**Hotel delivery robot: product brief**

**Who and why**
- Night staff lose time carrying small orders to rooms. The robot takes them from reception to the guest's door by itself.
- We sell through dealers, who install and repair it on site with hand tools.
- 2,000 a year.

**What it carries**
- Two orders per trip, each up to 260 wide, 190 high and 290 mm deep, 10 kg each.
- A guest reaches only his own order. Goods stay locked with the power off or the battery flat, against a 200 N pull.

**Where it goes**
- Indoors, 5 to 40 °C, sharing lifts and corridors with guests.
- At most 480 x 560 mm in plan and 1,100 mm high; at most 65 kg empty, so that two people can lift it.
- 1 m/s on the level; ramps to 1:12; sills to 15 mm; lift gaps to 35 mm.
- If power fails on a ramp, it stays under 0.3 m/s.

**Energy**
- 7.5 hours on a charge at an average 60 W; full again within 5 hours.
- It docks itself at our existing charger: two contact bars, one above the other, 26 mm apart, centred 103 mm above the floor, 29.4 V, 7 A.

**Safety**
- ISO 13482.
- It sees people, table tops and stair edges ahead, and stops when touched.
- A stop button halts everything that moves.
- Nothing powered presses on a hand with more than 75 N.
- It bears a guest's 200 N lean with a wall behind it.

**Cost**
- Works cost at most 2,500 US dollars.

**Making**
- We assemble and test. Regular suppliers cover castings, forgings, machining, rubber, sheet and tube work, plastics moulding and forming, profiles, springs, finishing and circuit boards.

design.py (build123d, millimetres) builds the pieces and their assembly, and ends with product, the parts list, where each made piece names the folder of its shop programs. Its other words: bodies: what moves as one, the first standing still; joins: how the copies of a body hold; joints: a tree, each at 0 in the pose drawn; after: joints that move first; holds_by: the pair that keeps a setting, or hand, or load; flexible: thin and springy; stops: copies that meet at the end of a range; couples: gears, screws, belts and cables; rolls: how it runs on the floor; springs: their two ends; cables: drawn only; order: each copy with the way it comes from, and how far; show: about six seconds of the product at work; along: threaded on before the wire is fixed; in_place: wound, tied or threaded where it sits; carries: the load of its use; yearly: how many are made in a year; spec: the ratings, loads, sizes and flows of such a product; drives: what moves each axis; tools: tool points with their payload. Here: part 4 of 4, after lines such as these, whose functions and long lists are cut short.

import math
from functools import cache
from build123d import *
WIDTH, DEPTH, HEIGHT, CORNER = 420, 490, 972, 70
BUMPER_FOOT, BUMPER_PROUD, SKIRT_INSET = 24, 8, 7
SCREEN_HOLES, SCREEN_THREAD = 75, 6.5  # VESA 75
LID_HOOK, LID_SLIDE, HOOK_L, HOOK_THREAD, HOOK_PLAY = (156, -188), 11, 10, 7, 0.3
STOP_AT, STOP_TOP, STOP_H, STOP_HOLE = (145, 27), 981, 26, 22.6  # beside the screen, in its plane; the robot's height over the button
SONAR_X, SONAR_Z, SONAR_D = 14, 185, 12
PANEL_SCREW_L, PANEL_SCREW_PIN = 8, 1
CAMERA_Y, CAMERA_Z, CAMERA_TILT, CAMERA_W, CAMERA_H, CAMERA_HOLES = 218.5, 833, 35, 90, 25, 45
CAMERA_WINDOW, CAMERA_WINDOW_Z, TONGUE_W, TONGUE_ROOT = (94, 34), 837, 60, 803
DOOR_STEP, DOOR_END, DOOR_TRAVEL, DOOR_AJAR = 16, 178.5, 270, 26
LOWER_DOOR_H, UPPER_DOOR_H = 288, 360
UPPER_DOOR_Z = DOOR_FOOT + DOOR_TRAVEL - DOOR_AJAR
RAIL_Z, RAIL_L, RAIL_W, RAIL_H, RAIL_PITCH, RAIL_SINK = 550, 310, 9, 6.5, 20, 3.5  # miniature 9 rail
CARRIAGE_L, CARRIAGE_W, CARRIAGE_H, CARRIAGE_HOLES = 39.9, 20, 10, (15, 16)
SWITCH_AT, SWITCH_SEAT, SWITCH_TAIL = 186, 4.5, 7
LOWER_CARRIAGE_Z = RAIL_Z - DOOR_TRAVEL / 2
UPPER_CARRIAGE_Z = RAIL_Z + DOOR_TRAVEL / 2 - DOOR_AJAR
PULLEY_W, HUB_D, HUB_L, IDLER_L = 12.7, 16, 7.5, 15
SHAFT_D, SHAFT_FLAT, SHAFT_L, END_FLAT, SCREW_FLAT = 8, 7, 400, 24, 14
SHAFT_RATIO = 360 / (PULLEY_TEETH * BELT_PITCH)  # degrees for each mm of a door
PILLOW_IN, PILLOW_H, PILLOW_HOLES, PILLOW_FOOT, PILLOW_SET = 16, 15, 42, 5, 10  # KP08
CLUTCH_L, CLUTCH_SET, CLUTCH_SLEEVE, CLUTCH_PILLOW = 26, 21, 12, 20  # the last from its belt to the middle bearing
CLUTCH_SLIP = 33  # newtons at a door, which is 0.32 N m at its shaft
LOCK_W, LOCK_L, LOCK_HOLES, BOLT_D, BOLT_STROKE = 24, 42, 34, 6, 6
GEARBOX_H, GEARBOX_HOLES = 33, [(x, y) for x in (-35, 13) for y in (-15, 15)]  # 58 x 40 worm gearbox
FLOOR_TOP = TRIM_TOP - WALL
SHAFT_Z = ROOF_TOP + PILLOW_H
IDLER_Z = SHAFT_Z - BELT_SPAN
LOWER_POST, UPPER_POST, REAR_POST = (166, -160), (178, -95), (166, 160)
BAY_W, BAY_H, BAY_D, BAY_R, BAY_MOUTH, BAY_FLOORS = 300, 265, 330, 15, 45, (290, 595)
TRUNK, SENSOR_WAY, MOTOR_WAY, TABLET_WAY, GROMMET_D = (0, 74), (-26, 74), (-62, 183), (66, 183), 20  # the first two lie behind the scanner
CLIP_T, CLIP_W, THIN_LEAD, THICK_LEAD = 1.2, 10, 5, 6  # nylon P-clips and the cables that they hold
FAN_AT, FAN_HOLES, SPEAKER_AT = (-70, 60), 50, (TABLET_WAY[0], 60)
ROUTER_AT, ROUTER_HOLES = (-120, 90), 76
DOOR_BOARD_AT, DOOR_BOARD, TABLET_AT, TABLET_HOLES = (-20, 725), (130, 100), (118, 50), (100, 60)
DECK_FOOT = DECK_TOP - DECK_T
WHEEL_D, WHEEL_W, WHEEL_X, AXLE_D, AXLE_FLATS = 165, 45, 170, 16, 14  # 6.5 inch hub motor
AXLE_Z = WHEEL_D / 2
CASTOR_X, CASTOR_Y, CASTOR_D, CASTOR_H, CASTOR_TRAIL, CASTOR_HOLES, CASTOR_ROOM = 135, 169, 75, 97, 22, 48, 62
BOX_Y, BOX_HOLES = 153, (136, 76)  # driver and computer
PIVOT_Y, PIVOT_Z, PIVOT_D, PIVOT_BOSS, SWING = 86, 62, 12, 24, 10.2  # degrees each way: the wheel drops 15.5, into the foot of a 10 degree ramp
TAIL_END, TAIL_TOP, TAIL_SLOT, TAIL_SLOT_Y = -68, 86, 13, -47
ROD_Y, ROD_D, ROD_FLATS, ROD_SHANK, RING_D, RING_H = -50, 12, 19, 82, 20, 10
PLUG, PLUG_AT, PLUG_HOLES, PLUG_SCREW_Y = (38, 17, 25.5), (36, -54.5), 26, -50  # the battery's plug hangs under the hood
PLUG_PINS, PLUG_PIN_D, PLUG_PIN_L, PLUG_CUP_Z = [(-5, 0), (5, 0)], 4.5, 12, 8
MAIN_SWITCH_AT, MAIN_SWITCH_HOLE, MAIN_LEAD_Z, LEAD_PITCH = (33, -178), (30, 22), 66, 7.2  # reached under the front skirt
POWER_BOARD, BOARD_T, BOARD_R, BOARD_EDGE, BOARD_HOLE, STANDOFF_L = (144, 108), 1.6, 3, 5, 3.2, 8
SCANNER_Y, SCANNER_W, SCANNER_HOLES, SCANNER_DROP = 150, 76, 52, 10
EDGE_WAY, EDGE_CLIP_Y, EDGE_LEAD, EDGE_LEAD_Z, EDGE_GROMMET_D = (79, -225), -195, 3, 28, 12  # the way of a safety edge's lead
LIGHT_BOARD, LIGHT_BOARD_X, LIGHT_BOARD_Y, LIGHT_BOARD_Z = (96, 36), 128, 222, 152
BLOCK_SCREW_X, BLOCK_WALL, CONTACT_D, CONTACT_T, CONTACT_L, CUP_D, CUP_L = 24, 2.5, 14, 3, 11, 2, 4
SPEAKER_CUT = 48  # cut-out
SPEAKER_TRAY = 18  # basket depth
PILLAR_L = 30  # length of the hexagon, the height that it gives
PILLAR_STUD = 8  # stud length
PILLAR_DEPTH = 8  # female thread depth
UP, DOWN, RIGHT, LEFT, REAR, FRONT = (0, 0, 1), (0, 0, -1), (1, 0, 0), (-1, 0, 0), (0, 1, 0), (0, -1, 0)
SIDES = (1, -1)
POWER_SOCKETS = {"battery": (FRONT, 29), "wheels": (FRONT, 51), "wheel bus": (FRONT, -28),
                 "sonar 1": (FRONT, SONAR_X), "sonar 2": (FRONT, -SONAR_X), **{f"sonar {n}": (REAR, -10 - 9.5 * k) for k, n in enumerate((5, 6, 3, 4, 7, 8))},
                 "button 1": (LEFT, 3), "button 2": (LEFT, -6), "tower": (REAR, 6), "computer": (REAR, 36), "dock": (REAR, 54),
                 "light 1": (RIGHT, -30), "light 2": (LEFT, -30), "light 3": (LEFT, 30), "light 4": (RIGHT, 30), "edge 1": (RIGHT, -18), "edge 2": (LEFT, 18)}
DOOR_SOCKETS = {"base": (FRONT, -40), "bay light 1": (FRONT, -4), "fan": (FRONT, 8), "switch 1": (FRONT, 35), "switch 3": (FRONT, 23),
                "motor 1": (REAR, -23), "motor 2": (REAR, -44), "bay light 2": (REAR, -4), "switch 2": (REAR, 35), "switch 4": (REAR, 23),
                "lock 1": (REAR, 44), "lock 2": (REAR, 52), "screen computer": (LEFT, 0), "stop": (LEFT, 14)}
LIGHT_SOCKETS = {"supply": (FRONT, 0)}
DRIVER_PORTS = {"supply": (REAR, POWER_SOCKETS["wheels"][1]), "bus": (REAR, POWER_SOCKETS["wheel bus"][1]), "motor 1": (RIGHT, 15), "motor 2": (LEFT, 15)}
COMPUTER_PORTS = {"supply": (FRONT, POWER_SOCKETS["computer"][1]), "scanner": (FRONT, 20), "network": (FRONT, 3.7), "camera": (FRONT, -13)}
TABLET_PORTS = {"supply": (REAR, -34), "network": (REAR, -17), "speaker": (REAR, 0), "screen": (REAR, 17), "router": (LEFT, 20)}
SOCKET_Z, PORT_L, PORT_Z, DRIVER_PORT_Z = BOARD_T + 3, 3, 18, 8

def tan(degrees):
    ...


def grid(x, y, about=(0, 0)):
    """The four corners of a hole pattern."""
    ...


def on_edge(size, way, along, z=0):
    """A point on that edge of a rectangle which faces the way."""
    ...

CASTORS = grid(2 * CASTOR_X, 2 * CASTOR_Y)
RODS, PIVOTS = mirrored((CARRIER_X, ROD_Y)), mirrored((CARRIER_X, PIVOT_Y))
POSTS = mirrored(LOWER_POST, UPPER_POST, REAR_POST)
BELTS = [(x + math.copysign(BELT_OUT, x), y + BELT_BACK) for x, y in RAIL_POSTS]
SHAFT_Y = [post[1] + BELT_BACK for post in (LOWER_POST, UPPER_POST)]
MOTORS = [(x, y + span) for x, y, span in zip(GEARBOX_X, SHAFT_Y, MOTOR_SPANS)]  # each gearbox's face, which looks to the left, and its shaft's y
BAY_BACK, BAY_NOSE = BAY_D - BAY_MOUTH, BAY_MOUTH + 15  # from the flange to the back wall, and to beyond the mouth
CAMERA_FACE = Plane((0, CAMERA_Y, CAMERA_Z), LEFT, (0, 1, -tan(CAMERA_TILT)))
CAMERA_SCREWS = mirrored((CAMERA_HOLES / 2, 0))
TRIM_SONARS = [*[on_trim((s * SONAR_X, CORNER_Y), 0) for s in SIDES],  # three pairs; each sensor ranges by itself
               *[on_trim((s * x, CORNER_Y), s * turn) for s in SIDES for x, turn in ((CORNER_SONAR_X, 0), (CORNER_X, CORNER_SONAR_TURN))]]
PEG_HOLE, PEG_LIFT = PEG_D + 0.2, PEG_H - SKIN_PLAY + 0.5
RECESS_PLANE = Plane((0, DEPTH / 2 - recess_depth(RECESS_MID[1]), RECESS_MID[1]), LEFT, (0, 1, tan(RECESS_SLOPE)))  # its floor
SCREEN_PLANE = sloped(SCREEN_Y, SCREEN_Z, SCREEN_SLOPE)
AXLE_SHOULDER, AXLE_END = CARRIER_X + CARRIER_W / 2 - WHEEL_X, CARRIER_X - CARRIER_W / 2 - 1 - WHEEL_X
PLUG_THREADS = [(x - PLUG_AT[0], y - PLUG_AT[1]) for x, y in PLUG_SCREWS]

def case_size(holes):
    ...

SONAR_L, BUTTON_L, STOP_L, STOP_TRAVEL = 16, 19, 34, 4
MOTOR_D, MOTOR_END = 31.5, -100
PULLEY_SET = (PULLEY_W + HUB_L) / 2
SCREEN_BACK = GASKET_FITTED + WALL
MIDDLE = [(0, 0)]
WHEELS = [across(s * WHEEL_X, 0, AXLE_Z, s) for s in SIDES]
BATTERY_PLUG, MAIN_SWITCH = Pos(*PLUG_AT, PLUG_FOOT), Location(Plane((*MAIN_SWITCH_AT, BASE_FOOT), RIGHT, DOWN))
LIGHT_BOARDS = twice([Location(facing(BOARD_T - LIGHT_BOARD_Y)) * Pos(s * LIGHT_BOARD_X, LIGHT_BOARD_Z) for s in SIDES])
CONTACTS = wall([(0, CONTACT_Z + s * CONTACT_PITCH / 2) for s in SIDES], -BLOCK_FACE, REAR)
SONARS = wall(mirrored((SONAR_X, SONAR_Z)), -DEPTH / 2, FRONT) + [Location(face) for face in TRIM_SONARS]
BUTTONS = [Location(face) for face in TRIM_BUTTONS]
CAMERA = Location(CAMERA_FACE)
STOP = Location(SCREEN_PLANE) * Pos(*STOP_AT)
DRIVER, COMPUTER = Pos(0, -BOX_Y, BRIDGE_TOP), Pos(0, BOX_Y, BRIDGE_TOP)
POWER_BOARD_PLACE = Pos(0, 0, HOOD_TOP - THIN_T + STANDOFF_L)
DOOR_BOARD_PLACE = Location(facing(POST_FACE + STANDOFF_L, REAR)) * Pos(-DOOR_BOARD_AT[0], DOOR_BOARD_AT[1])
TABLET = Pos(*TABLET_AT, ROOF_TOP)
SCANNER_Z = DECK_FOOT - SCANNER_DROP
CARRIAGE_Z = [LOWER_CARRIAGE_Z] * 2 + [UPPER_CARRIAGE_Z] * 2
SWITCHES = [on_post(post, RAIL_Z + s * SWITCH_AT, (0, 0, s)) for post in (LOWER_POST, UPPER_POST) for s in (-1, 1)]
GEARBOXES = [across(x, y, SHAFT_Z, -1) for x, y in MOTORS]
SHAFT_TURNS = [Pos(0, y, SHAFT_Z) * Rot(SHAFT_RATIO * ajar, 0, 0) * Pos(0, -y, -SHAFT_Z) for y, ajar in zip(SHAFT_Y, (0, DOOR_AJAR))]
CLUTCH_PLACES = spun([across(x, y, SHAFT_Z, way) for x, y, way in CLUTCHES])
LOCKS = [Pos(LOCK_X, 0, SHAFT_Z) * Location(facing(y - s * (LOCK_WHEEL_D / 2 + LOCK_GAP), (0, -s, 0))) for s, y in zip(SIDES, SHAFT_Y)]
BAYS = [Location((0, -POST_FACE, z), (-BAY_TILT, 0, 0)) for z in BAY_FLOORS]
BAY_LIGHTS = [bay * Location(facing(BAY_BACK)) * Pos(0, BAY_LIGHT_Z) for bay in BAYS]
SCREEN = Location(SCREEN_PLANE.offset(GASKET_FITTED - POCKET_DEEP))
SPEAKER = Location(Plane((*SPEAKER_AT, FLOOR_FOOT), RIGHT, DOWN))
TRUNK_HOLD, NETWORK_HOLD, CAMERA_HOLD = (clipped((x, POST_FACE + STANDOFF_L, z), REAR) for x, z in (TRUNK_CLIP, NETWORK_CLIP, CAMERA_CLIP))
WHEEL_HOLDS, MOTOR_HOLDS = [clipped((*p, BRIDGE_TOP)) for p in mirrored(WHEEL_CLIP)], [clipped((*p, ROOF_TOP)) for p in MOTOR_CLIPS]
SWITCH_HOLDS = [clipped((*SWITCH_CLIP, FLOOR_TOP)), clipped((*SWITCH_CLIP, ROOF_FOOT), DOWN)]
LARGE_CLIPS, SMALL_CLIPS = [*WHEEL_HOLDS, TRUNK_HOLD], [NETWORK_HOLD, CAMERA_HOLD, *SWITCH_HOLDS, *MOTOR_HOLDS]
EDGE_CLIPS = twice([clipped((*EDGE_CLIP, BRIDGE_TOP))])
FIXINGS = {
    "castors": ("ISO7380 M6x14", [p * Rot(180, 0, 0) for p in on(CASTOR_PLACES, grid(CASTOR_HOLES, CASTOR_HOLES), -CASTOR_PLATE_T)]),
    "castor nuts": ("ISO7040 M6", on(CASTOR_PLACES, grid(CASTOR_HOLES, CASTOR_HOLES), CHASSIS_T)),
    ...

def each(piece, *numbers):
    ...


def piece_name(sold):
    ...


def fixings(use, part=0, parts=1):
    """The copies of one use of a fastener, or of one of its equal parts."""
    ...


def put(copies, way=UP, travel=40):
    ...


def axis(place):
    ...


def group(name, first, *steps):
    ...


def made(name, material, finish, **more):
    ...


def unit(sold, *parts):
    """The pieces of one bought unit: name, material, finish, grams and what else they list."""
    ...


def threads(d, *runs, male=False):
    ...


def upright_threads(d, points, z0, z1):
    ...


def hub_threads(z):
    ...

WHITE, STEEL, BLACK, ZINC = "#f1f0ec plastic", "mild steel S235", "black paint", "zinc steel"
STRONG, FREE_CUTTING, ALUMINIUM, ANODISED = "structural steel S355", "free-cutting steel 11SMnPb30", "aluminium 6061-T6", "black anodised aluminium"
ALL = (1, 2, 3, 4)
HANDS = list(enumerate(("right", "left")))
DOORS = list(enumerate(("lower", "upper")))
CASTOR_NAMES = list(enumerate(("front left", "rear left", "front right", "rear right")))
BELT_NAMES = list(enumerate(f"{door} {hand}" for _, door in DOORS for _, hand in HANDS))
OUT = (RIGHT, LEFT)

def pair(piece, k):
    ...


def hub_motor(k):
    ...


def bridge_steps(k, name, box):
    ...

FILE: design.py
def wheel_steps(k, name):
    return group(name, f"Wheel carrier-{k + 1}", *[put(bush, way) for bush, way in zip(pair("Bush", k), OUT)], put(f"Pivot fork-{k + 1}", DOWN),
                 put(f"Pivot pin-{k + 1}", OUT[1 - k], 60), put(fixings("pivot pins", k, 2)),
                 put(hub_motor(k), DOWN, 60), put(f"Axle cap-{k + 1}", DOWN), put(fixings("axles", k, 2), DOWN))


def rod_steps(k, name):
    """The rod, with both its rings, slides into the open tail of the carrier."""
    return [group(name, f"Guide rod-{k + 1}", put(f"Stop ring-{k + 3}", DOWN, ROD_SHANK + 5), put(f"Stop ring-{k + 1}", DOWN)),
            {"put": [f"@{name}"], "path": [(0, TAIL_END - ROD_Y - RING_D / 2 - 4, 0), (0, 0, 160)]}]


def cover_steps(k, name, cover, *more):
    inside = (REAR, FRONT)[k]
    return group(name, cover, put(pair("Light lens", k), inside, 60), put(pair("Light board", k), inside), put(fixings("light boards", k, 2), inside),
                 *more, put(pair("Cover bracket", k), inside), put(fixings("cover brackets", k, 2), inside))


def post_steps(k, name):
    out, switches = OUT[k % 2], [] if k % 2 else [put(pair("End switch", k // 2), RIGHT), put(fixings("switches", k // 2, 2), RIGHT)]
    return group(name, f"Upright-{k + 1}", put([f"Rail-{k + 1}", f"Carriage-{k + 1}"], out),
                 {**put(fixings("rails", k, 4), out, 12), "aside": {f"Carriage-{k + 1}": (0, 0, RAIL_Z - CARRIAGE_Z[k])}},
                 put(pair("Buffer", k), out), put(fixings("buffers", k, 4), out), *switches, put(fixings("dowels", k, 6), DOWN, 12))


def idler_steps(k, name):
    return group(name, f"Idler bracket-{k + 1}", put([f"Idler hub-{k + 1}", f"Idler-{k + 1}"], OUT[k % 2]),
                 put(fixings("idler axles", k, 4), OUT[k % 2]), put(fixings("idler nuts", k, 4), OUT[1 - k % 2], 12))


SHAFT_SCREWS, MOTOR_SET_SCREWS = ("clutches", "lock wheels", "pillow rings", "pulleys"), ("motor pulleys", "motor pulley sides")


def pillow_block(n):
    return [f"Pillow block-{n}", f"Pillow block ring-{n}"]


def shaft_steps(k, name):
    """All slides on from the shaft's ends, the innermost first."""
    ends = [step for h, out in enumerate(OUT, 1) for step in (put(pillow_block(3 * k + h), out, 80), put(f"Pulley-{2 * k + h}", out))]
    return group(name, f"Door shaft-{k + 1}", put([f"Clutch hub-{k + 1}", f"Clutch pulley-{k + 1}"], OUT[k], 230), put(pillow_block(3 * k + 3), OUT[1 - k], 260),
                 put(f"Lock wheel-{k + 1}", LEFT, 100), *ends, put([screw for use in SHAFT_SCREWS for screw in fixings(use, k, 2)], axis(SHAFT_TURNS[k]), 15),
                 *[put(fixings("pulley sides", n, 4), axis(FIXINGS["pulley sides"][1][n]), 12) for n in (2 * k, 2 * k + 1)])


def motor_steps(k, name):
    return group(name, [f"Door motor-{k + 1}", f"Door motor shaft-{k + 1}"], put(f"Motor bracket-{k + 1}", LEFT), put(fixings("gearboxes", k, 2), LEFT),
                 put(f"Pulley-{k + 5}", LEFT), *[put(fixings(use, k, 2), axis(FIXINGS[use][1][k]), 12) for use in MOTOR_SET_SCREWS])


def clip_steps(way, *numbers):
    """Cable clips by their numbers, the large ones first, with their screws."""
    clips = each("Large cable clip", 1, 2, 3) + each("Small cable clip", *range(1, len(SMALL_CLIPS) + 1)) + pair("Edge cable clip", 0)
    return [put([clips[n - 1] for n in numbers], way, 15), put([fixings("clips")[n - 1] for n in numbers], way, 15)]


def door_inserts(k):
    return fixings("door inserts", k, 2) + (fixings("frame inserts") if k else [])


def door_screws(k):
    return fixings("doors", k, 2) + (fixings("frame") if k else [])


def door_steps(k, door):
    name = f"{door.title()} door"
    return [group(f"{door} door", f"{name}-1", put(door_inserts(k), REAR), put(f"{name} carrier-1", REAR, 80), put(door_screws(k), REAR)),
            *[put(f"Belt clamp-{2 * k + 1 + h}", OUT[1 - h], 12) for h in (0, 1)], put(f"@{door} door", FRONT, 220),
            *[put(fixings("carriages", 2 * k + h, 4) + fixings("clamps", 2 * k + h, 4), OUT[h], 12) for h in (0, 1)]]


_ = None  # in a cable's way: as at the point before


def at(place, x=0, y=0, z=0):
    return (place * Pos(x, y, z)).position


def held(clip, d=THIN_LEAD):
    return at(clip, z=d / 2 + CLIP_T)


def mouths(place, size, sockets, z=SOCKET_Z, proud=0):
    return {name: at(place, *(on_edge(size, way, along, z) + Vector(way) * proud)) for name, (way, along) in sockets.items()}


def lead(d, start, *way, finish="black rubber", first=None):
    """A cable of straight runs and round bends; first is the moving body that it leaves."""
    points = [Vector(start)]
    for point in way:
        points.append(Vector(*[before if new is None else new for before, new in zip(points[-1], point)]))
    runs = [b - a for a, b in zip(points, points[1:])]
    room = [run.length / (1.02 if k in (0, len(runs) - 1) else 2.04) for k, run in enumerate(runs)]
    stations = [(points[0], runs[0])]
    for k, (a, b) in enumerate(zip(runs, runs[1:])):
        back = min(4 * d * tan(a.get_angle(b) / 2), room[k], room[k + 1])
        stations += [(points[k + 1] - a.normalized() * back, a), (points[k + 1] + b.normalized() * back, b)]
    stations.append((points[-1], runs[-1]))
    return {"d": d, "finish": finish, "through": [[first if first and k < 3 else "frame", tuple(p), tuple(run.normalized())] for k, (p, run) in enumerate(stations)]}


def twin(*way):
    """A red and a black wire side by side."""
    return [lead(1.6, *[[v if v is None else v + 0.8 * s for v in point] for point in way], finish=colour) for s, colour in POLES]


POWER, DOOR = mouths(POWER_BOARD_PLACE, POWER_BOARD, POWER_SOCKETS), mouths(DOOR_BOARD_PLACE, DOOR_BOARD, DOOR_SOCKETS)
DRIVE = mouths(DRIVER, case_size(BOX_HOLES), DRIVER_PORTS, DRIVER_PORT_Z, PORT_L)
NAVIGATION = mouths(COMPUTER, case_size(BOX_HOLES), COMPUTER_PORTS, PORT_Z, PORT_L)
DISPLAY = mouths(TABLET, case_size(TABLET_HOLES), TABLET_PORTS, PORT_Z, PORT_L)
LOW_RUN, HIGH_RUN, BACK_RUN = POWER["tower"].Z, DISPLAY["screen"].Z, DOOR["fan"].Y  # over the power board, over the top plate, behind the electronics panel
WELL_Y = 80  # between the battery and the bridges
PLUG_IN = 7  # the dock's plug lies this far inside its socket
POLES = ((1, "red rubber"), (-1, "black rubber"))


def battery_leads():
    """The minus lead goes straight to the board, and the plus lead by way of the main switch."""
    pin = Vector(LEAD_PITCH / 2, 0, 0)
    minus, plus = [at(BATTERY_PLUG, x, y - PLUG[1] / 2, PLUG_CUP_Z) for x, y in PLUG_PINS]
    inlet, outlet = [Vector(MAIN_SWITCH_AT[0] + s * LEAD_PITCH, MAIN_SWITCH_AT[1] + 3, MAIN_LEAD_Z) for s in SIDES]
    return [lead(4.5, minus, (_, -WELL_Y, _), (_, _, LOW_RUN), POWER["battery"] + pin),
            lead(4.5, plus, (_, -WELL_Y - 3, _), (inlet.X, _, inlet.Z), inlet, finish="red rubber"),
            lead(4.5, outlet, (_, -WELL_Y - 3, _), (_, _, LOW_RUN), POWER["battery"] - pin, finish="red rubber")]


def trim_leads():
    """The sensors' leads rise through the tower floor and lie on it, out of the scanner's sight; the buttons' stay under it."""
    cables, lying = [], FLOOR_TOP + 1.2
    holes = [Vector(SENSOR_WAY) + Vector(4, 0).rotate(Axis.Z, 45 * k) for k in (1, 2, 0, 7, 3, 4, 5, 6)]
    names = [f"sonar {3 + k}" for k in range(len(TRIM_SONARS))] + ["button 1", "button 2"]
    for k, (name, place, hole) in enumerate(zip(names, SONARS[2:] + BUTTONS, holes)):
        socket = POWER[name]
        if place in BUTTONS:
            way = [at(place, z=-BUTTON_L), at(place, z=-BUTTON_L - 30), (hole.X, hole.Y, _), (_, _, 182), (-82 - 3 * (k % 2), 50, _), (_, socket.Y, _), (_, _, LOW_RUN)]
        else:
            bend = at(place, z=-SONAR_L - 7)
            way = [at(place, z=-SONAR_L), bend, (_, _, lying + 3), (_, bend.Y - 20, lying), (hole.X, hole.Y + 45, _), (_, hole.Y, lying + 12),
                   (_, _, 180), (socket.X, SENSOR_WAY[1] - 4, LOW_RUN)]
        cables.append(lead(2, *way, socket))
    return cables


def base_leads():
    """The leads of the two covers lie in loops, so that they are plugged in with a cover 120 off its place."""
    cables = [lead(3, POWER["wheel bus"], (_, -WELL_Y, _), (_, _, DRIVE["bus"].Z), DRIVE["bus"]),
              lead(5, POWER["computer"], (_, WELL_Y, _), (_, _, NAVIGATION["supply"].Z), NAVIGATION["supply"]),
              lead(3.5, (NAVIGATION["scanner"].X, SCANNER_Y - SCANNER_W / 2, SCANNER_Z + 5), (_, WELL_Y, _), (_, _, NAVIGATION["scanner"].Z), NAVIGATION["scanner"])]
    for (s, colour), contact in zip(POLES, CONTACTS):
        pin, cup = Vector(s * LEAD_PITCH / 2, 0, 0), at(contact, z=-CONTACT_L)
        cables += [lead(4.5, POWER["wheels"] + pin, (_, -WELL_Y, _), (_, _, DRIVE["supply"].Z), DRIVE["supply"] + pin, finish=colour),
                   lead(2.5, POWER["dock"] - Vector(2 * s, PLUG_IN, 0), (_, 185 - 2 * s, _), (2 * s - 45, _, _), (_, 213 + 2 * s, _), (-22, _, cup.Z), (0, _, _), cup, finish=colour)]
    for (k, hand), s in zip(HANDS, SIDES):
        port, clip = DRIVE[f"motor {k + 1}"], held(WHEEL_HOLDS[k], THICK_LEAD)
        cables.append(lead(THICK_LEAD, at(WHEELS[k], z=AXLE_END), (clip.X, _, _), (_, -42, _), (_, -88, clip.Z), (_, port.Y, _), port, first=f"{hand} carrier"))
        cables.append(lead(2.5, at(SONARS[k], z=-SONAR_L), (_, -212, _), (s * 72, _, 175), (_, -140, _), (s * 45, _, _), (_, -185, _), (s * SONAR_X, _, LOW_RUN), POWER[f"sonar {k + 1}"]))
        socket, clip = POWER[f"edge {k + 1}"], held(EDGE_CLIPS[k], EDGE_LEAD)
        cables.append(lead(EDGE_LEAD, (clip.X, s * (SKIRT_INSET - DEPTH / 2), EDGE_LEAD_Z), (_, s * EDGE_WAY[1], _), (_, _, clip.Z), (_, clip.Y + s * 16, _),
                           (_, -s * 130, 135), (s * 85, -s * 70, LOW_RUN + 6), (_, socket.Y, _), socket))
    for k, board in enumerate(LIGHT_BOARDS):
        socket = mouths(board, LIGHT_BOARD, LIGHT_SOCKETS)["supply"]
        x, y = math.copysign(1, socket.X), math.copysign(1, socket.Y)
        cables.append(lead(3, POWER[f"light {k + 1}"], (x * 90, _, _), (_, y * 95, _), (x * 114, y * 115, 175), (_, y * 195, _), (_, _, 148),
                           (socket.X, y * 110, _), (_, _, 116), (_, socket.Y, _), socket))
    return cables + battery_leads() + trim_leads()


def trunk_way(clip):
    """From the tower floor's grommet, under the lower shelf and up behind the bays to a clip."""
    return [(_, _, FLOOR_TOP + 26), (_, 192, FLOOR_TOP + 4), (_, _, 330), (clip.X, clip.Y, 580)]


def lock_leads():
    (x, y), clip = MOTOR_WAY, held(MOTOR_HOLDS[2])
    ways = ([(clip.X, _, _), (_, -150, clip.Z), (_, 15, _), (-70, 42, clip.Z + 7)], [(clip.X + 4, _, _), (_, 14, clip.Z + 7), (-66, 40, _)])
    cables = []
    for k, (lock, s, way) in enumerate(zip(LOCKS, SIDES, ways)):
        socket = DOOR[f"lock {k + 1}"]
        cables.append(lead(3, at(lock, s * LOCK_W / 2, 0, LOCK_L - 6), *way, (_, 135, _), (x - 4, 160, HIGH_RUN), (_, y + 3 - 6 * k, _), (_, _, 850), (socket.X, BACK_RUN, 800), socket))
    return cables


def tower_leads():
    """The screen's lead is 475 long and lies in a loop, so that the lid is lifted right off and held aside before it is unplugged.
    The stop button's is unplugged from the door board first, and comes out through a vent with the lid."""
    trunk, network, camera, screen = held(TRUNK_HOLD, THICK_LEAD), held(NETWORK_HOLD), held(CAMERA_HOLD), at(SCREEN, 60, 25, -SCREEN_BACK)
    plug = [at(CAMERA, 8 - CAMERA_W / 2, -CAMERA_H / 2 - out, -CAMERA_H / 2) for out in (0, 14)]
    x, y = TABLET_WAY
    cables = [lead(THICK_LEAD, POWER["tower"], (_, TRUNK[1], _), (TRUNK[0] - 3.3, _, DECK_FOOT), *trunk_way(trunk), (_, _, 655), DOOR["base"]),
              lead(THIN_LEAD, NAVIGATION["network"], (_, TRUNK[1] - 2, _), *trunk_way(network), (_, _, HIGH_RUN),
                   (_, 145, _), (DISPLAY["network"].X, 105, _), DISPLAY["network"], finish="blue rubber"),
              lead(4, NAVIGATION["camera"], (_, TRUNK[1] + 4, _), (TRUNK[0] + 2, _, 175), *trunk_way(camera), (_, _, 660), (_, plug[1].Y, 710), (_, _, 780), *plug[::-1]),
              lead(4, DOOR["screen computer"], (x - 3.5, _, _), (_, _, HIGH_RUN), (_, 145, _), (DISPLAY["supply"].X, 105, _), DISPLAY["supply"]),
              *twin((FAN_AT[0], FAN_AT[1] + 30, FLOOR_TOP + 9), (_, BACK_RUN + 7, _), (_, _, 300), (DOOR["fan"].X, _, 600), (_, BACK_RUN, 650), DOOR["fan"]),
              *[lead(1.6, at(SPEAKER, 3 * s, 0.8 - SPEAKER_CUT / 2, -SPEAKER_TRAY - 1.25), (x + s, 120, _), (_, 150, FLOOR_TOP + 8), (_, y + 5, _), (_, _, HIGH_RUN + 6 - s),
                     (DISPLAY["speaker"].X - s, _, _), (_, 110, HIGH_RUN), DISPLAY["speaker"] - Vector(s, 0, 0), finish=colour) for s, colour in POLES],
              lead(5, screen, (_, screen.Y + 4, HIGH_RUN + 15), (_, 110, _), (100, _, _), (_, 20, _), (165, _, _), (_, 126, _), (DISPLAY["screen"].X, _, HIGH_RUN), DISPLAY["screen"]),
              lead(4, DISPLAY["router"], (58, _, _), (_, 120, _), (ROUTER_AT[0] + ROUTER_HOLES / 2 - 7, _, _), finish="blue rubber"),
              lead(3.5, at(STOP, z=-STOP_L), at(STOP, z=-STOP_L - 18), (177, _, _), (_, 190, _), (132, _, _), (_, 198, 790), (DOOR["stop"].X + 12.5, _, 775),
                   DOOR["stop"] + Vector(12.5, 0, 0), DOOR["stop"], finish="yellow rubber")]
    x, y = MOTOR_WAY
    for n, gearbox, hold, s in zip((1, 2), GEARBOXES, MOTOR_HOLDS, SIDES):
        socket, clip = DOOR[f"motor {n}"], held(hold)
        way = [at(gearbox, MOTOR_END, clip.Z - SHAFT_Z, -GEARBOX_H / 2), (_, clip.Y + 20, _), (x + 3, y + 3 * s, HIGH_RUN)]
        cables.append(lead(THIN_LEAD, *way, (_, _, 850), (_, 193, socket.Z + 12 + 6 * n), (socket.X, BACK_RUN, _), socket))
    for k, (light, way) in enumerate(zip(BAY_LIGHTS, ([(DOOR["bay light 1"].X, 165, _), (_, BACK_RUN, _)],
                                                      [(-TONGUE_W / 2 - 6, 160, TONGUE_ROOT + 9), (_, BACK_RUN, _), (DOOR["bay light 2"].X, _, 785)]))):
        cables += twin(at(light), at(light, z=-16), *way, DOOR[f"bay light {k + 1}"])
    for k, place in enumerate(SWITCHES):
        tail, socket, post = at(place, SWITCH_TAIL, 0, 4), DOOR[f"switch {k + 1}"], k // 2
        up, clip = math.copysign(1, tail.Z - RAIL_Z), held(SWITCH_HOLDS[k % 2])
        under_shelf, to_notch = ([(_, -50, 268)], []) if up < 0 else ([], [(_, _, TONGUE_ROOT + 9)])
        cables.append(lead(THIN_LEAD / 2, tail, (_, _, tail.Z + 10 * up), (_, tail.Y + 15, tail.Z + 24 * up), (clip.X + (post - 0.5) * THIN_LEAD / 2, _, tail.Z + 32 * up),
                           *under_shelf, (_, 10, clip.Z), (_, 140 + 4 * post, _), (socket.X, _, _), *to_notch, (_, BACK_RUN, _), socket))
    return cables + lock_leads()


product = {
    "name": "Hotel delivery robot",
    "yearly": 2000,
    "pieces": {
        **made("Chassis plate", STEEL, BLACK), **made("Castor bridge", STEEL, ZINC), **made("Deck", ALUMINIUM, ANODISED),
        **made("Base post", ALUMINIUM, "aluminium"), **made("Tower spacer", FREE_CUTTING, "blackened steel"),
        **made("Guide rod", FREE_CUTTING, "blackened steel"), **made("Spring", "spring steel", "blackened steel"),
        **made("Wheel carrier", ALUMINIUM, "aluminium"), **made("Pivot fork", ALUMINIUM, "aluminium"), **made("Axle cap", STRONG, ZINC),
        **made("Battery tray", STEEL, ZINC), **made("Battery hood", STEEL, ZINC), **made("Battery pad", "foam", "black foam"),
        **made("Scanner mount", STEEL, ZINC), **made("Cover bracket", STEEL, ZINC),
        **made("Front cover", "ABS", WHITE), **made("Rear cover", "ABS", WHITE), **made("Skirt", "ABS", "black plastic"),
        **made("Light lens", "PC", "#cfe4ff plastic"), **made("Contact block", "PA6-GF30", "black plastic"), **made("Charging contact", "brass C360", "nickel"),
        **made("Tower floor", ALUMINIUM, ANODISED), **made("Top plate", ALUMINIUM, ANODISED), **made("Upright", "aluminium 6063-T6", ANODISED),
        **made("Shelf", "aluminium 5052-H32", "aluminium"), **made("Electronics panel", STEEL, ZINC), **made("Bay liner", "ABS", "#4a4d52 plastic"),
        **made("Idler bracket", STEEL, ZINC), **made("Motor bracket", STEEL, ZINC), **made("Door shaft", "stainless steel 303", "stainless steel"),
        **made("Belt clamp", "PA6-GF30", "black plastic"), **made("Lower door carrier", STRONG, ZINC), **made("Upper door carrier", STRONG, ZINC),
        **made("Lower door", "ABS", WHITE), **made("Upper door", "ABS", WHITE), **made("Trim", "ABS", WHITE), **made("Side skin", "ABS", WHITE),
        **made("Rear skin", "ABS", WHITE), **made("Rear panel", "ABS", WHITE), **made("Collar", "ABS", WHITE), **made("Lid", "PC-ABS", WHITE),
        **made("Screen gasket", "foam", "black foam"), **made("Screen strap", STEEL, ZINC), **made("Lid bracket", STEEL, ZINC),
        **made("Bay sill", "ABS", "#4a4d52 plastic"), **made("Skin stiffener", STEEL, ZINC), **made("Lock wheel", FREE_CUTTING, "blackened steel"),
        **made("Power board", "FR4", "green"), **made("Door board", "FR4", "green"), **made("Light board", "FR4", "white"),
        **made("Fascia", "ABS", "#4a4d52 plastic"), **made("Slot guard", ALUMINIUM, ANODISED),
        **unit("hub servo motor 6.5 inch, 24 V 150 W, 6.5 N m, 4096-count encoder",
               ("Hub stator", "steel", "steel", 1150), ("Hub winding", "copper", "copper", 380), ("Hub rotor", "aluminium", "aluminium", 620),
               ("Hub encoder", "FR4", "green", 7), ("Hub code ring", "ferrite", "dark grey", 13),
               ("Hub magnets", "neodymium", "nickel", 230), ("Hub bearing", "bearing steel", "steel", 30), ("Tyre", "rubber", "black rubber", 380)),
        **unit("swivel castor, top plate 62 x 62, 75 x 22 polyurethane, 50 kg",
               ("Castor plate", "steel", ZINC, 95), ("Castor fork", "steel", ZINC, 145), ("Castor wheel", "polyurethane", "grey plastic", 115)),
        **unit("flanged composite bush 12 x 14 x 12, PTFE on steel", ("Bush", "steel", "tin", 4.8)),
        **unit("hardened and ground shaft 12 f7 x 50, chamfered", ("Pivot pin", "bearing steel", "ground steel", 44)),
        **unit("rubber buffer ring for a 12 mm rod, 20 x 10, 90 Shore A", ("Stop ring", "rubber", "#c98a2b rubber", 2.5)),
        **unit("lithium-ion battery pack 25.2 V 20 Ah with protection board, thermistor and blind-mate socket", ("Battery", "lithium cells", "#2b5fb0 plastic", 3900)),
        **unit("floating blind-mate plug, 2 poles, 40 A", ("Battery plug", "PBT", "black plastic", 20, upright_threads(3, PLUG_THREADS, PLUG[2], PLUG[2] - 6)),
               ("Battery plug pin", "brass", "gold", 5)),
        **unit("rocker switch 30 A 32 V DC, snap-in for a 22 x 30 cut-out", ("Main switch", "PA6", "black plastic", 20)),
        **unit("two-channel hub servo driver 24 V, 15 A rated, 30 A peak, CAN, stop input, forward and reverse limit inputs, shorts the windings when unpowered",
               ("Wheel driver", "aluminium", "black paint", 430)),
        **unit("fanless navigation computer 24 V 20 W with inertial sensor", ("Navigation computer", "aluminium", "dark grey paint", 750)),
        **unit("screen computer 12 V 6 W with audio amplifier", ("Screen computer", "aluminium", "dark grey paint", 230)),
        **unit("4G and wireless LAN router 12 V 3 W with two aerials", ("Router", "aluminium", "black paint", 190)),
        **unit("planar laser scanner 25 m, 5 V 2 W", ("Laser scanner", "PC", "black plastic", 190, upright_threads(3, grid(SCANNER_HOLES, SCANNER_HOLES), 0, 6))),
        **unit("aluminium spacer 8 x 4.3 x 10", ("Scanner spacer", "aluminium", "aluminium", 1)),
        **unit("depth camera 100 x 80 degrees, USB 5 V 2 W", ("Depth camera", "aluminium", "dark grey paint", 75, upright_threads(4, CAMERA_SCREWS, -CAMERA_H, 6 - CAMERA_H))),
        **unit("ultrasonic ranger 5 V, one wire for trigger and echo, in a rubber sleeve, for a 12 mm hole", ("Ultrasonic sensor", "rubber", "black rubber", 4)),
        **unit("pressure-sensitive safety edge 15 x 11, self-adhesive, switches after 2 mm, with 8k2 end resistor", ("Safety edge", "rubber EPDM", "black rubber", 125)),
        **unit("low-profile emergency stop switch for a 22 mm hole, 26 high, 34 deep, 2 NC, 3 A",
               ("Stop button", "PA6", "black plastic", 22, threads(22, ((0, 0, -13), (0, 0, -0.5)), male=True)), ("Stop button head", "PA6", "#a5161c plastic", 14)),
        **unit("panel nut M22 x 1.5", ("Stop button nut", "PA6", "grey plastic", 2, upright_threads(22, MIDDLE, 0, 6))),
        **unit("panel push button 12 mm, momentary, 24 V 2 A", ("Push button", "aluminium", "dark grey paint", 6, threads(12, ((0, 0, -12), (0, 0, -0.5)), male=True))),
        **unit("panel nut M12 x 0.75", ("Push button nut", "brass", "nickel", 1.2, upright_threads(12, MIDDLE, 0, 3))),
        **unit("nylon snap bushing for a 20 mm hole, bore 16, 6 mm panel", ("Grommet", "PA6", "black plastic", 1)),
        **unit("nylon snap bushing for a 12 mm hole, bore 8, 4 mm panel", ("Small grommet", "PA6", "black plastic", 0.6)),
        **unit("nylon P-clip 3 mm, 10 wide, M4, black", ("Edge cable clip", "PA6", "black plastic", 0.5)),
        **unit("nylon P-clip 5 mm, 10 wide, M4, black", ("Small cable clip", "PA6", "black plastic", 0.6)),
        **unit("nylon P-clip 6 mm, 10 wide, M4, black", ("Large cable clip", "PA6", "black plastic", 0.65)),
        **unit("male-female hexagon standoff M4 x 30 + 8, 7 across flats, brass", ("Lid pillar", "brass", "brass", 10.82, {
            "threads": threads(4, ((0, 0, -1.05), (0, 0, -PILLAR_STUD)), male=True)["threads"] + upright_threads(4, MIDDLE, PILLAR_L, PILLAR_L - PILLAR_DEPTH)["threads"]})),
        **unit("shoulder screw 5 x 10, M4, 12.9", ("Lid hook", "alloy steel 12.9", "blackened steel", 4, threads(4, ((0, 0, -2), (0, 0, -HOOK_THREAD)), male=True))),
        **unit("pin-hex security button head screw M4 x 8, 10.9",
               ("Security screw", "alloy steel 10.9", "blackened steel", 1.3, threads(4, ((0, 0, 0), (0, 0, -PANEL_SCREW_L)), male=True))),
        **unit("axial fan 60 x 60 x 15, 12 V 1.5 W", ("Fan", "PBT", "black plastic", 35)),

        **unit("full-range loudspeaker 52 x 52 x 32, 4 ohm, 5 W", ("Speaker frame", ZINC, ZINC, 67), ("Speaker magnet", "hard ferrite", "black ferrite", 37),
               ("Speaker cone", "paper", "black paper", 1.4, {"flexible": True}), ("Speaker terminals", "tinned brass on fibre board", "tin", 0.4)),
        **unit("profile rail and carriage miniature 9, long, 310 long, 2.55 kN", ("Rail", "bearing steel", "ground steel", 118),
               ("Carriage", "bearing steel", "ground steel", 26, upright_threads(3, grid(*CARRIAGE_HOLES[::-1]), CARRIAGE_H, CARRIAGE_H - 3))),
        **unit("rubber buffer 12 x 9 with steel washer, screw hole M3", ("Buffer", "rubber", "black rubber", 1)),
        **unit("inductive proximity switch 8 x 8 x 25, 12 V, NPN, senses steel at 3 mm", ("End switch", "PBT", "#e0a020 plastic", 5)),
        **unit("worm gear motor 24 V 100 rpm, 0.65 N m, 58 x 40, shaft 8 x 25, Hall encoder",
               ("Door motor", "zinc alloy", "zinc alloy", 395, upright_threads(4, GEARBOX_HOLES, 0, -6)), ("Door motor shaft", "steel", "steel", 40)),
        **unit("friction slip clutch with timing pulley HTD 3M, 20 teeth, bore 8, set to 0.32 N m",
               ("Clutch hub", "steel", "blackened steel", 56, hub_threads(CLUTCH_SET)), ("Clutch pulley", "aluminium", "aluminium", 6)),
        **unit("fail-secure solenoid bolt 12 V, 8 W to draw and 1 W to keep drawn, 6 mm stroke, shot by its spring, with release knob, holds 500 N",
               ("Door lock", "steel", ZINC, 120), ("Door lock bolt", "steel", "steel", 24)),
        **unit("pillow block KP08 with ball bearing, shaft 8", ("Pillow block", "zinc alloy", "zinc alloy", 32), ("Pillow block ring", "bearing steel", "steel", 14, hub_threads(PILLOW_SET))),
        **unit("timing pulley HTD 3M, 20 teeth, 9 mm belt, bore 8", ("Pulley", "aluminium", "aluminium", 11, threads(
            4, *[((x * SHAFT_D / 2, y * SHAFT_D / 2, PULLEY_SET), (x * HUB_D / 2, y * HUB_D / 2, PULLEY_SET)) for x, y in ((0, 1), (1, 0))]))),
        **unit("toothed idler HTD 3M, 20 teeth, on ball bearings, bore 5", ("Idler", "aluminium", "aluminium", 7), ("Idler hub", "bearing steel", "steel", 8)),
        **unit("timing belt round-tooth 3 mm, 9 wide, endless, 1290 long, 430 teeth", ("Belt", "rubber", "black rubber", 25, {"flexible": True})),
        **unit("timing belt round-tooth 3 mm, 9 wide, endless, 312 long, 104 teeth", ("Lower motor belt", "rubber", "black rubber", 6, {"flexible": True})),
        **unit("timing belt round-tooth 3 mm, 9 wide, endless, 180 long, 60 teeth", ("Upper motor belt", "rubber", "black rubber", 3.5, {"flexible": True})),
        **unit("LED light bar 12 V 2 W, self-adhesive", ("Bay light", "PC", "white plastic", 18)),
        **unit("10.1 inch touchscreen, 12 V 4 W", ("Touchscreen frame", "aluminium", "black paint", 380, upright_threads(
            4, grid(SCREEN_HOLES, SCREEN_HOLES), -SCREEN_BACK, SCREEN_THREAD - SCREEN_BACK)), ("Touchscreen", "glass", "#6fb8ec plastic", 90)),
        **{piece_name(sold): {"bought": sold} for sold, _ in FIXINGS.values()},
    },
    "bodies": {
        "frame": ["Chassis plate-1"],
        **{f"{hand} carrier": [f"Wheel carrier-{k + 1}", f"Axle cap-{k + 1}", *hub_motor(k)[:3], *pair("Bush", k), *fixings("axles", k, 2)] for k, hand in HANDS},
        **{f"{hand} wheel": hub_motor(k)[3:] for k, hand in HANDS},
        **{f"{name} fork": [f"Castor fork-{k + 1}"] for k, name in CASTOR_NAMES},
        **{f"{name} castor": [f"Castor wheel-{k + 1}"] for k, name in CASTOR_NAMES},
        **{f"{door} door": [f"{door.title()} door-1", f"{door.title()} door carrier-1", *pair("Carriage", k), *pair("Belt clamp", k),
                            *door_inserts(k), *door_screws(k), *fixings("carriages", k, 2), *fixings("clamps", k, 2)] for k, door in DOORS},
        **{f"{door} shaft": [f"Door shaft-{k + 1}", f"Lock wheel-{k + 1}", f"Clutch hub-{k + 1}", *pair("Pulley", k), *each("Pillow block ring", *range(3 * k + 1, 3 * k + 4)),
                             *[copy for use in (*SHAFT_SCREWS, "pulley sides") for copy in fixings(use, k, 2)]] for k, door in DOORS},
        **{f"{door} clutch": [f"Clutch pulley-{k + 1}"] for k, door in DOORS},
        **{f"{door} motor": [f"Door motor shaft-{k + 1}", f"Pulley-{k + 5}", *[copy for use in MOTOR_SET_SCREWS for copy in fixings(use, k, 2)]] for k, door in DOORS},
        **{f"{door} bolt": [f"Door lock bolt-{k + 1}"] for k, door in DOORS},
        **{f"{name} idler": [f"Idler-{k + 1}"] for k, name in BELT_NAMES},
        "stop button": ["Stop button head-1"],
    },
    "joins": [
        *[[bush, f"Wheel carrier-{k + 1}", "press"] for k, _ in HANDS for bush in pair("Bush", k)],
        *[[f"Stop ring-{n + 2 * top}", f"Guide rod-{n}", "press"] for n in (1, 2) for top in (0, 1)],
        *[[dowel, f"Upright-{k + 1}", "press"] for k in range(len(POSTS)) for dowel in fixings("dowels", k, len(POSTS))],
        # The standoffs clinch: the sheet flows into a groove under their heads; they are drawn plain
        *[[standoff, sheet, "press"] for use, sheet in (("power standoffs", "Battery hood-1"), ("door standoffs", "Electronics panel-1"), ("clip standoffs", "Electronics panel-1"))
          for standoff in fixings(use)],
        *[[insert, f"{door.title()} door-1", "press"] for k, door in DOORS for insert in door_inserts(k)],
        *[[insert, cover, "press"] for use, cover in (("panel inserts", "Rear skin-1"), ("lid inserts", "Lid-1")) for insert in fixings(use)],
        *[[f"Ultrasonic sensor-{n}", "Front cover-1" if n < 3 else "Trim-1", "snap"] for n in range(1, len(SONARS) + 1)],
        *[[copy, "Chassis plate-1", "snap"] for copy in ("Main switch-1", *pair("Small grommet", 0))],
        # The sills are solvent-bonded, the stiffeners lie on acrylic tape, and what else is glued is self-adhesive
        *[[f"{a}-{n}", f"{b}-{n}", "glue"] for a, b in (("Bay sill", "Bay liner"), ("Skin stiffener", "Side skin"), ("Safety edge", "Skirt"), ("Bay light", "Bay liner")) for n in (1, 2)],
        ["Battery pad-1", "Battery hood-1", "glue"], ["Screen gasket-1", "Lid-1", "glue"],
        *[[f"Grommet-{n}", plate, "snap"] for n, plate in enumerate(("Deck-1", "Deck-1", "Tower floor-1", "Tower floor-1", "Top plate-1", "Top plate-1"), 1)],
    ],
    "joints": [
        *[joint for (k, hand), s in zip(HANDS, SIDES) for joint in (
            {"name": f"{hand} suspension", "type": "hinge", "on": "frame", "moves": f"{hand} carrier", "at": (*PIVOTS[k], PIVOT_Z), "axis": LEFT, "range": (-SWING, SWING)},  # below 0 only over a dip
            {"name": f"{hand} wheel", "type": "hinge", "on": f"{hand} carrier", "moves": f"{hand} wheel", "at": (s * WHEEL_X, 0, AXLE_Z), "axis": RIGHT})],
        *[joint for (_, name), (x, y) in zip(CASTOR_NAMES, CASTORS) for joint in (
            {"name": f"{name} swivel", "type": "hinge", "on": "frame", "moves": f"{name} fork", "at": (x, y, CASTOR_H), "axis": UP},
            {"name": f"{name} castor", "type": "hinge", "on": f"{name} fork", "moves": f"{name} castor", "at": (x, y - CASTOR_TRAIL, CASTOR_D / 2), "axis": RIGHT})],
        {"name": "lower door", "type": "slide", "on": "frame", "moves": "lower door", "at": (0, LOWER_POST[1], LOWER_CARRIAGE_Z), "axis": UP, "range": (0, DOOR_TRAVEL),
         "after": {"lower bolt": BOLT_STROKE}},
        {"name": "upper door", "type": "slide", "on": "frame", "moves": "upper door", "at": (0, UPPER_POST[1], UPPER_CARRIAGE_Z), "axis": UP, "range": (DOOR_AJAR - DOOR_TRAVEL, DOOR_AJAR)},
        {"name": "lower bolt", "type": "slide", "on": "frame", "moves": "lower bolt", "at": at(LOCKS[0]), "axis": FRONT, "range": (0, BOLT_STROKE)},
        {"name": "upper bolt", "type": "slide", "on": "frame", "moves": "upper bolt", "at": at(LOCKS[1]), "axis": REAR, "range": (-BOLT_STROKE, 0), "after": {"upper door": DOOR_AJAR}},
        *[{"name": f"{door} shaft", "type": "hinge", "on": "frame", "moves": f"{door} shaft", "at": (0, SHAFT_Y[k], SHAFT_Z), "axis": RIGHT} for k, door in DOORS],
        *[{"name": f"{door} clutch", "type": "hinge", "on": f"{door} shaft", "moves": f"{door} clutch", "at": at(CLUTCH_PLACES[k]), "axis": RIGHT,
           "holds_by": [f"Clutch hub-{k + 1}", f"Clutch pulley-{k + 1}"]} for k, door in DOORS],  # it slips when a door is held, or pushed by hand
        *[{"name": f"{door} motor", "type": "hinge", "on": "frame", "moves": f"{door} motor", "at": (*MOTORS[k], SHAFT_Z), "axis": RIGHT} for k, door in DOORS],
        *[{"name": f"{name} idler", "type": "hinge", "on": "frame", "moves": f"{name} idler", "at": (*BELTS[k], IDLER_Z), "axis": RIGHT} for k, name in BELT_NAMES],
        {"name": "stop button", "type": "slide", "on": "frame", "moves": "stop button", "at": at(STOP, z=STOP_H), "axis": tuple(-SCREEN_PLANE.z_dir), "range": (0, STOP_TRAVEL),
         "holds_by": ["Stop button-1", "Stop button head-1"]},
    ],
    "stops": [
        *[{"joint": f"{hand} suspension", "at": end, "between": [f"Wheel carrier-{k + 1}", f"Stop ring-{k + 1 + n}"]} for k, hand in HANDS for end, n in ((-SWING, 0), (SWING, 2))],
        *[{"joint": f"{door} bolt", "at": (n - k) * BOLT_STROKE, "between": [f"Door lock bolt-{k + 1}", f"Door lock-{k + 1}"]} for k, door in DOORS for n in (0, 1)],
        *[{"joint": f"{door} door", "at": low + n * DOOR_TRAVEL, "between": [f"Carriage-{2 * k + 1}", f"Buffer-{4 * k + 1 + n}"]}
          for (k, door), low in zip(DOORS, (0, DOOR_AJAR - DOOR_TRAVEL)) for n in (0, 1)],
    ],
    "couples": [
        *[{"follows": f"{door} shaft", "drive": f"{door} door", "ratio": -SHAFT_RATIO,
           "between": [f"Pulley-{2 * k + 1}", f"Belt clamp-{2 * k + 1}"], "belt": f"Belt-{2 * k + 1}"} for k, door in DOORS],
        *[{"follows": f"{door} motor", "drive": f"{door} shaft", "between": [f"Pulley-{k + 5}", f"Clutch pulley-{k + 1}"], "belt": f"{door.title()} motor belt-1"} for k, door in DOORS],
        *[{"follows": f"{name} idler", "drive": f"{name.split()[0]} shaft", "between": [f"Idler-{k + 1}", f"Pulley-{k + 1}"], "belt": f"Belt-{k + 1}"} for k, name in BELT_NAMES],
    ],
    "springs": [{"copy": f"Spring-{k + 1}", "from": ["frame", (*RODS[k], DECK_FOOT)], "to": [f"{hand} carrier", (*RODS[k], TAIL_TOP)]} for k, hand in HANDS],
    "rolls": {"along": REAR, "wheels": [*[[f"{hand} wheel", f"Tyre-{k + 1}"] for k, hand in HANDS], *[[f"{name} castor", f"Castor wheel-{k + 1}"] for k, name in CASTOR_NAMES]]},
    "drives": [
        # The controller speeds up at 0.5 m/s2 at most (0.3 on a ramp), and slows to 0.1 m/s wherever scanner, camera or rangers see something near.
        # From there the driver's limit input brakes the loaded robot in 4 mm at a friction of 0.5; a safety edge has 6 left when it switches
        # On the level the driver holds each wheel's drive, but not its braking, to 3 N m, which is 73 N at the tyres; ramps, sills and lift gaps get the full torque
        *[{"joint": f"{hand} wheel", "by": [f"Hub stator-{k + 1}", f"Hub rotor-{k + 1}"], "rated": 6.5, "peak": 15, "speed": 834} for k, hand in HANDS],
        # Each door motor drives through a slip clutch, and the door reverses when its encoder lags; its end switches set the count right after a slip.
        # Worm and clutch hold a door's weight, 13 or 21 N. A door bears on a hand with 55 N at most, and with its bolt drawn as much pushes it back.
        # A bolt is kept drawn for as long as its door is open, also after the stop button is pressed.
        # Switched off, or with a flat battery, a shut door stays locked; an open one opens no further than its next notch, and can be pushed shut, where it locks.
        # Service release: the staff's key takes off the rear panel, the lid comes off, and a bolt's knob is held out while its door is slid by hand
        *[{"joint": f"{door} door", "by": [f"Door motor-{k + 1}", f"Door motor shaft-{k + 1}"], "rated": CLUTCH_SLIP, "peak": CLUTCH_SLIP, "speed": 90} for k, door in DOORS],
        *[{"joint": f"{door} bolt", "by": [f"Door lock-{k + 1}", f"Door lock bolt-{k + 1}"], "rated": 4, "peak": 4, "speed": 100} for k, door in DOORS],
    ],
    "tools": [{"on": f"Bay liner-{k + 1}", "at": at(bay, 0, BAY_BACK - BAY_D / 2, 3), "payload_kg": 10} for k, bay in enumerate(BAYS)],
    "carries": [{"on": [liner], "newtons": 100} for liner in pair("Bay liner", 0)],
    # Supply rails
    #   24 V         battery, seven cells, 25.2 V (29.4 when full) 20 Ah, through its plug, the main switch and the power board's 30 A fuse; a suppressor clamps it
    #   dock         29.4 V 7 A, through a 10 A fuse and an ideal diode that keeps the contacts dead; the electronics take 1.7 A, and the rest fills the battery in 4.5 hours
    #   24 V drive   stop relay K1, 30 A: wheel driver (15 A rated, 30 A peak, 4 mm2 leads); through a 2 A fuse, the door motors (2 x 0.5 A)
    #                relay K3 first charges it through 22 ohms; the controller measures it, and so finds a welded K1 before each start
    #                with K1 open, a diode across it leads what the wheels feed back into the battery, and a second suppressor clamps the rail
    #   24 V logic   relay K2 and a 3 A fuse: navigation computer 1 A, door board 1 A; the controller closes K2 when the power button is pressed
    #   12 V         power board, 3 A, behind a 2 A fuse: four light boards; door board, 3 A: screen computer with screen and router, bay lights, fan, end switches, bolts
    #   5 V          power board, 3 A, behind the same fuse: ultrasonic sensors, the safety edges' comparators; navigation computer's USB: laser scanner and depth camera
    #   3.3 V        a regulator on the power board and on the door board: controller, CAN transceiver, door encoders
    # Drivers, inputs and their cables
    #   hub motors and encoders   wheel driver, one 6 mm cable through each axle; there is no friction brake, and with K1 open the driver shorts the windings
    #   door motors and encoders  a DRV8871 each on the door board, one six-core cable each
    #   door bolts                a MOSFET each on the door board, 0.67 A for 0.2 s to draw and pulsed to keep drawn, one two-core cable each; without current they lock
    #   stop button               four-core cable to the door board, and on through the trunk to the power board: one contact, behind a 0.5 A fuse, opens the coils of K1 and K3;
    #                             the other is wired on to the wheel driver's stop input, and tells the controller
    #   safety edges              a two-core cable each to the power board, where comparators watch its end resistor. Pressed, cut or unplugged, an edge opens
    #                             the wheel driver's limit input for its own direction, whatever the controller does: the driver brakes, and can still back away
    #   ultrasonic sensors        a cable, a socket and a signal line each on the power board; they range in turn
    #   power and release buttons   inputs of the power board, a cable each
    #   end switches, bay lights, fan   door board, a cable each; a switch senses the carrier's leg, 2 mm above it, and is never touched
    #   scanner, camera           navigation computer, USB; screen, loudspeaker, router: screen computer
    #   base to tower             one trunk (both 24 V rails, ground, CAN, the stop button's two circuits), one Ethernet cable and the camera's
    # Each cable ends in a keyed plug or, at the charging contacts, in a solder cup; the plugs aren't drawn
    "cables": base_leads() + tower_leads(),
    "order": [
        {"put": ["Chassis plate-1"]}, put("Main switch-1", DOWN), put(pair("Small grommet", 0)),
        bridge_steps(0, "front bridge", "Wheel driver-1"), bridge_steps(1, "rear bridge", "Navigation computer-1"),
        put("@front bridge", UP, 80), put("@rear bridge", UP, 80), put(fixings("bridges"), DOWN, 20), put(fixings("bridge nuts"), UP, 15), *clip_steps(UP, 1, 2),
        group("hood", "Battery hood-1", put(fixings("power standoffs"), DOWN, 12), put("Battery pad-1", DOWN, 120), put(["Battery plug-1", *pair("Battery plug pin", 0)], DOWN, 120),
              put(fixings("battery plug")), put("Power board-1"), put(fixings("power board"))),
        put("@hood", UP, 170), put(fixings("hood")),
        *[step for k, hand in HANDS for step in (wheel_steps(k, f"{hand} wheel"), put(f"@{hand} wheel", UP, 200))], put(fixings("forks"), DOWN, 20),
        *[step for k, hand in HANDS for step in rod_steps(k, f"{hand} rod")], put(fixings("rod feet"), DOWN, 20),
        # The bumpers go on while the base is open all round: their leads are threaded up, clipped and plugged in
        *[step for n, way in ((1, FRONT), (2, REAR)) for step in (group(f"bumper {n}", f"Skirt-{n}", put(f"Safety edge-{n}", way, 260)), put(f"@bumper {n}", DOWN))],
        put(fixings("skirt sides"), DOWN, 15), put(fixings("skirt ends"), UP, 15), *clip_steps(UP, 11, 12),
        put(pair("Spring", 0), UP, 120),  # with the wheels hanging, each stands 3 above its rod; the deck's weight presses both down
        group("scanner", "Scanner mount-1", put("Laser scanner-1"), put(fixings("scanner"), DOWN)),
        group("deck", "Deck-1", put(each("Scanner spacer", 1, 2, 3), DOWN), put("@scanner", DOWN, 50), put(fixings("scanner mount"), DOWN),
              put(each("Tower spacer", *ALL)), put(fixings("spacer feet"), DOWN), put(each("Grommet", 1, 2))),
        put("@deck", UP, 60), put(fixings("deck")),
        *[post_steps(k, f"{name} post") for k, name in BELT_NAMES], *[idler_steps(k, f"{name} idler") for k, name in BELT_NAMES],
        *[group(f"{hand} rear post", f"Upright-{k + 5}", put(fixings("dowels", k + 4, 6), DOWN, 12)) for k, hand in HANDS],
        group("trim", "Trim-1", *[put(f"Ultrasonic sensor-{n}", face.z_dir) for n, face in enumerate(TRIM_SONARS, 3)],
              put(pair("Push button", 0), axis(BUTTONS[0])), put(pair("Push button nut", 0), -axis(BUTTONS[0]), 25)),
        group("tower", "Tower floor-1", put(each("Grommet", 3, 4)), put("Fan-1"), put(fixings("fan")),
              put([f"Speaker {part}-1" for part in ("frame", "magnet", "cone", "terminals")], DOWN), put(fixings("speaker"), DOWN),
              put("@trim"), put(fixings("trim")), *clip_steps(UP, 6),
              *[put(f"@{name} idler") for _, name in BELT_NAMES], put(fixings("idler brackets")),
              *[put(f"@{name} post", UP, 100) for _, name in BELT_NAMES], *[put(f"@{hand} rear post") for _, hand in HANDS], put(fixings("upright feet"), DOWN)),
        put("@tower"), put(fixings("tower")), put("Shelf-1", UP, 640), put("Shelf-2", UP, 320), put(fixings("shelves", 0, 2), FRONT), put(fixings("shelves", 1, 2), REAR),
        put("Top plate-1"), put(fixings("top plate")), put(each("Grommet", 5, 6)), *clip_steps(DOWN, 7), *clip_steps(UP, 8, 9, 10),
        put(["Router-1", "Screen computer-1"]), put(fixings("router") + fixings("screen computer")),
        *[step for k, door in DOORS for step in (shaft_steps(k, f"{door} shaft"), put(f"@{door} shaft", UP, 60), motor_steps(k, f"{door} motor"), put(f"@{door} motor", UP, 60))],
        {"put": ["Lower motor belt-1", "Upper motor belt-1"], "in_place": "wound"},  # they are looped over the ends of the shafts, which still lie loose
        put(fixings("motor feet") + fixings("pillow blocks")),
        *[{"put": [f"Door lock-{k + 1}", f"Door lock bolt-{k + 1}"], "path": [axis(lock) * 10, (0, 0, 60)]} for k, lock in enumerate(LOCKS)], put(fixings("locks")),
        {"put": each("Belt", *ALL), "in_place": "wound"},  # each is endless, and is slipped sideways over its pulley and its slackened idler
        *[step for n, out in enumerate(map(axis, BAY_LIGHTS), 1) for step in (
            group(f"bay {n}", f"Bay liner-{n}", put(f"Bay light-{n}", out, 340), put(f"Bay sill-{n}", out)), put(f"@bay {n}", out, 380))],
        put(pair("Slot guard", 0), FRONT, 90), put(fixings("liners"), FRONT), put("Fascia-1", FRONT, 90), put(fixings("fascia"), FRONT, 50),
        *[step for k, door in DOORS for step in door_steps(k, door)],
        group("electronics", "Electronics panel-1", put(fixings("door standoffs") + fixings("clip standoffs"), FRONT), put("Door board-1", REAR), put(fixings("door board"), REAR),
              put("Depth camera-1", CAMERA_FACE.z_dir), put(fixings("camera"), -CAMERA_FACE.z_dir)),
        put("@electronics", REAR, 90), put(fixings("electronics panel"), REAR), *clip_steps(REAR, 3, 4, 5),
        # The base stays open all round until the tower's leads are plugged in
        cover_steps(0, "front cover", "Front cover-1", put(pair("Ultrasonic sensor", 0), FRONT)),
        group("contacts", "Contact block-1", put(pair("Charging contact", 0), REAR), put(fixings("contact nuts"), FRONT)),
        cover_steps(1, "rear cover", "Rear cover-1", put("@contacts", FRONT), put(fixings("contact block"), FRONT)),
        put("@front cover", FRONT, 260), put("@rear cover", REAR, 260), put(fixings("skirt feet"), DOWN, 15),
        *[step for (k, hand), s in zip(HANDS, SIDES) for step in (group(f"{hand} side", f"Side skin-{k + 1}", put(f"Skin stiffener-{k + 1}", OUT[1 - k])),
                                                                   {"put": [f"@{hand} side"], "path": [(0, 0, PEG_LIFT), (s * 60, 0, 0)]})],
        group("back", "Rear skin-1", put(fixings("panel inserts"), RECESS_PLANE.z_dir)), {"put": ["@back"], "path": [(0, 0, PEG_LIFT), (0, 90, 0)]},
        put("Collar-1", UP, 90), put(fixings("collar")),
        group("head", "Lid-1", put(fixings("lid inserts"), DOWN),
              put(["Stop button-1", "Stop button head-1"], SCREEN_PLANE.z_dir, 70), put("Stop button nut-1", -SCREEN_PLANE.z_dir), put("Screen gasket-1", SCREEN_PLANE.z_dir), put(["Touchscreen frame-1", "Touchscreen-1"], SCREEN_PLANE.z_dir),
              put(pair("Screen strap", 0), -SCREEN_PLANE.z_dir), put(fixings("screen"), -SCREEN_PLANE.z_dir),
              put(pair("Lid pillar", 0) + pair("Lid bracket", 0), DOWN), put(pair("Lid hook", 0) + fixings("lid brackets"), DOWN)),
        {"put": ["@head"], "path": [(0, -LID_SLIDE, 0), (0, 0, 180)]}, put(fixings("lid"), REAR, 90),
        put("Rear panel-1", RECESS_PLANE.z_dir), put(each("Security screw", *ALL), RECESS_PLANE.z_dir),
        group("battery", "Battery tray-1", put("Battery-1")), put("@battery", DOWN, 120), put(fixings("battery tray"), DOWN, 15),
    ],
    "show": [
        {"move": {"upper door": DOOR_AJAR}, "seconds": 0.4},
        {"move": {"upper bolt": -BOLT_STROKE}, "seconds": 0.1},
        {"move": {"roll": 500}, "light": True, "seconds": 1.6},
        {"move": {"lower bolt": BOLT_STROKE}, "seconds": 0.1},
        {"move": {"lower door": DOOR_TRAVEL}, "seconds": 1.3},
        {"move": {"lower door": 0}, "seconds": 1.1},
        {"move": {"lower bolt": 0, "upper bolt": 0}, "seconds": 0.1},
        {"move": {"upper door": DOOR_AJAR - DOOR_TRAVEL}, "seconds": 1.3},
        {"move": {"upper door": DOOR_AJAR}, "seconds": 1.1},
        {"move": {"upper bolt": -BOLT_STROKE}, "seconds": 0.1},
    ],
    "spec": {"size": (WIDTH + 2 * BUMPER_PROUD, DEPTH + 2 * BUMPER_PROUD, STOP_TOP), "grams": 55000,
             "volts": 25.2, "watts": 60, "run_hours": 7.5,
             "loads": [{"on": f"{door.title()} door-1", "newtons": 200, "way": REAR, "at": (0, inset - DEPTH / 2, CARRIAGE_Z[2 * k])}  # a guest leans on a door, with a wall behind the robot
                       for (k, door), inset in zip(DOORS, (DOOR_STEP, 0))]
             + [{"on": "Upper door-1", "newtons": 100, "way": REAR, "at": (0, -DEPTH / 2, UPPER_DOOR_Z + UPPER_DOOR_H - 20)}]},  # as much as tips the robot
}
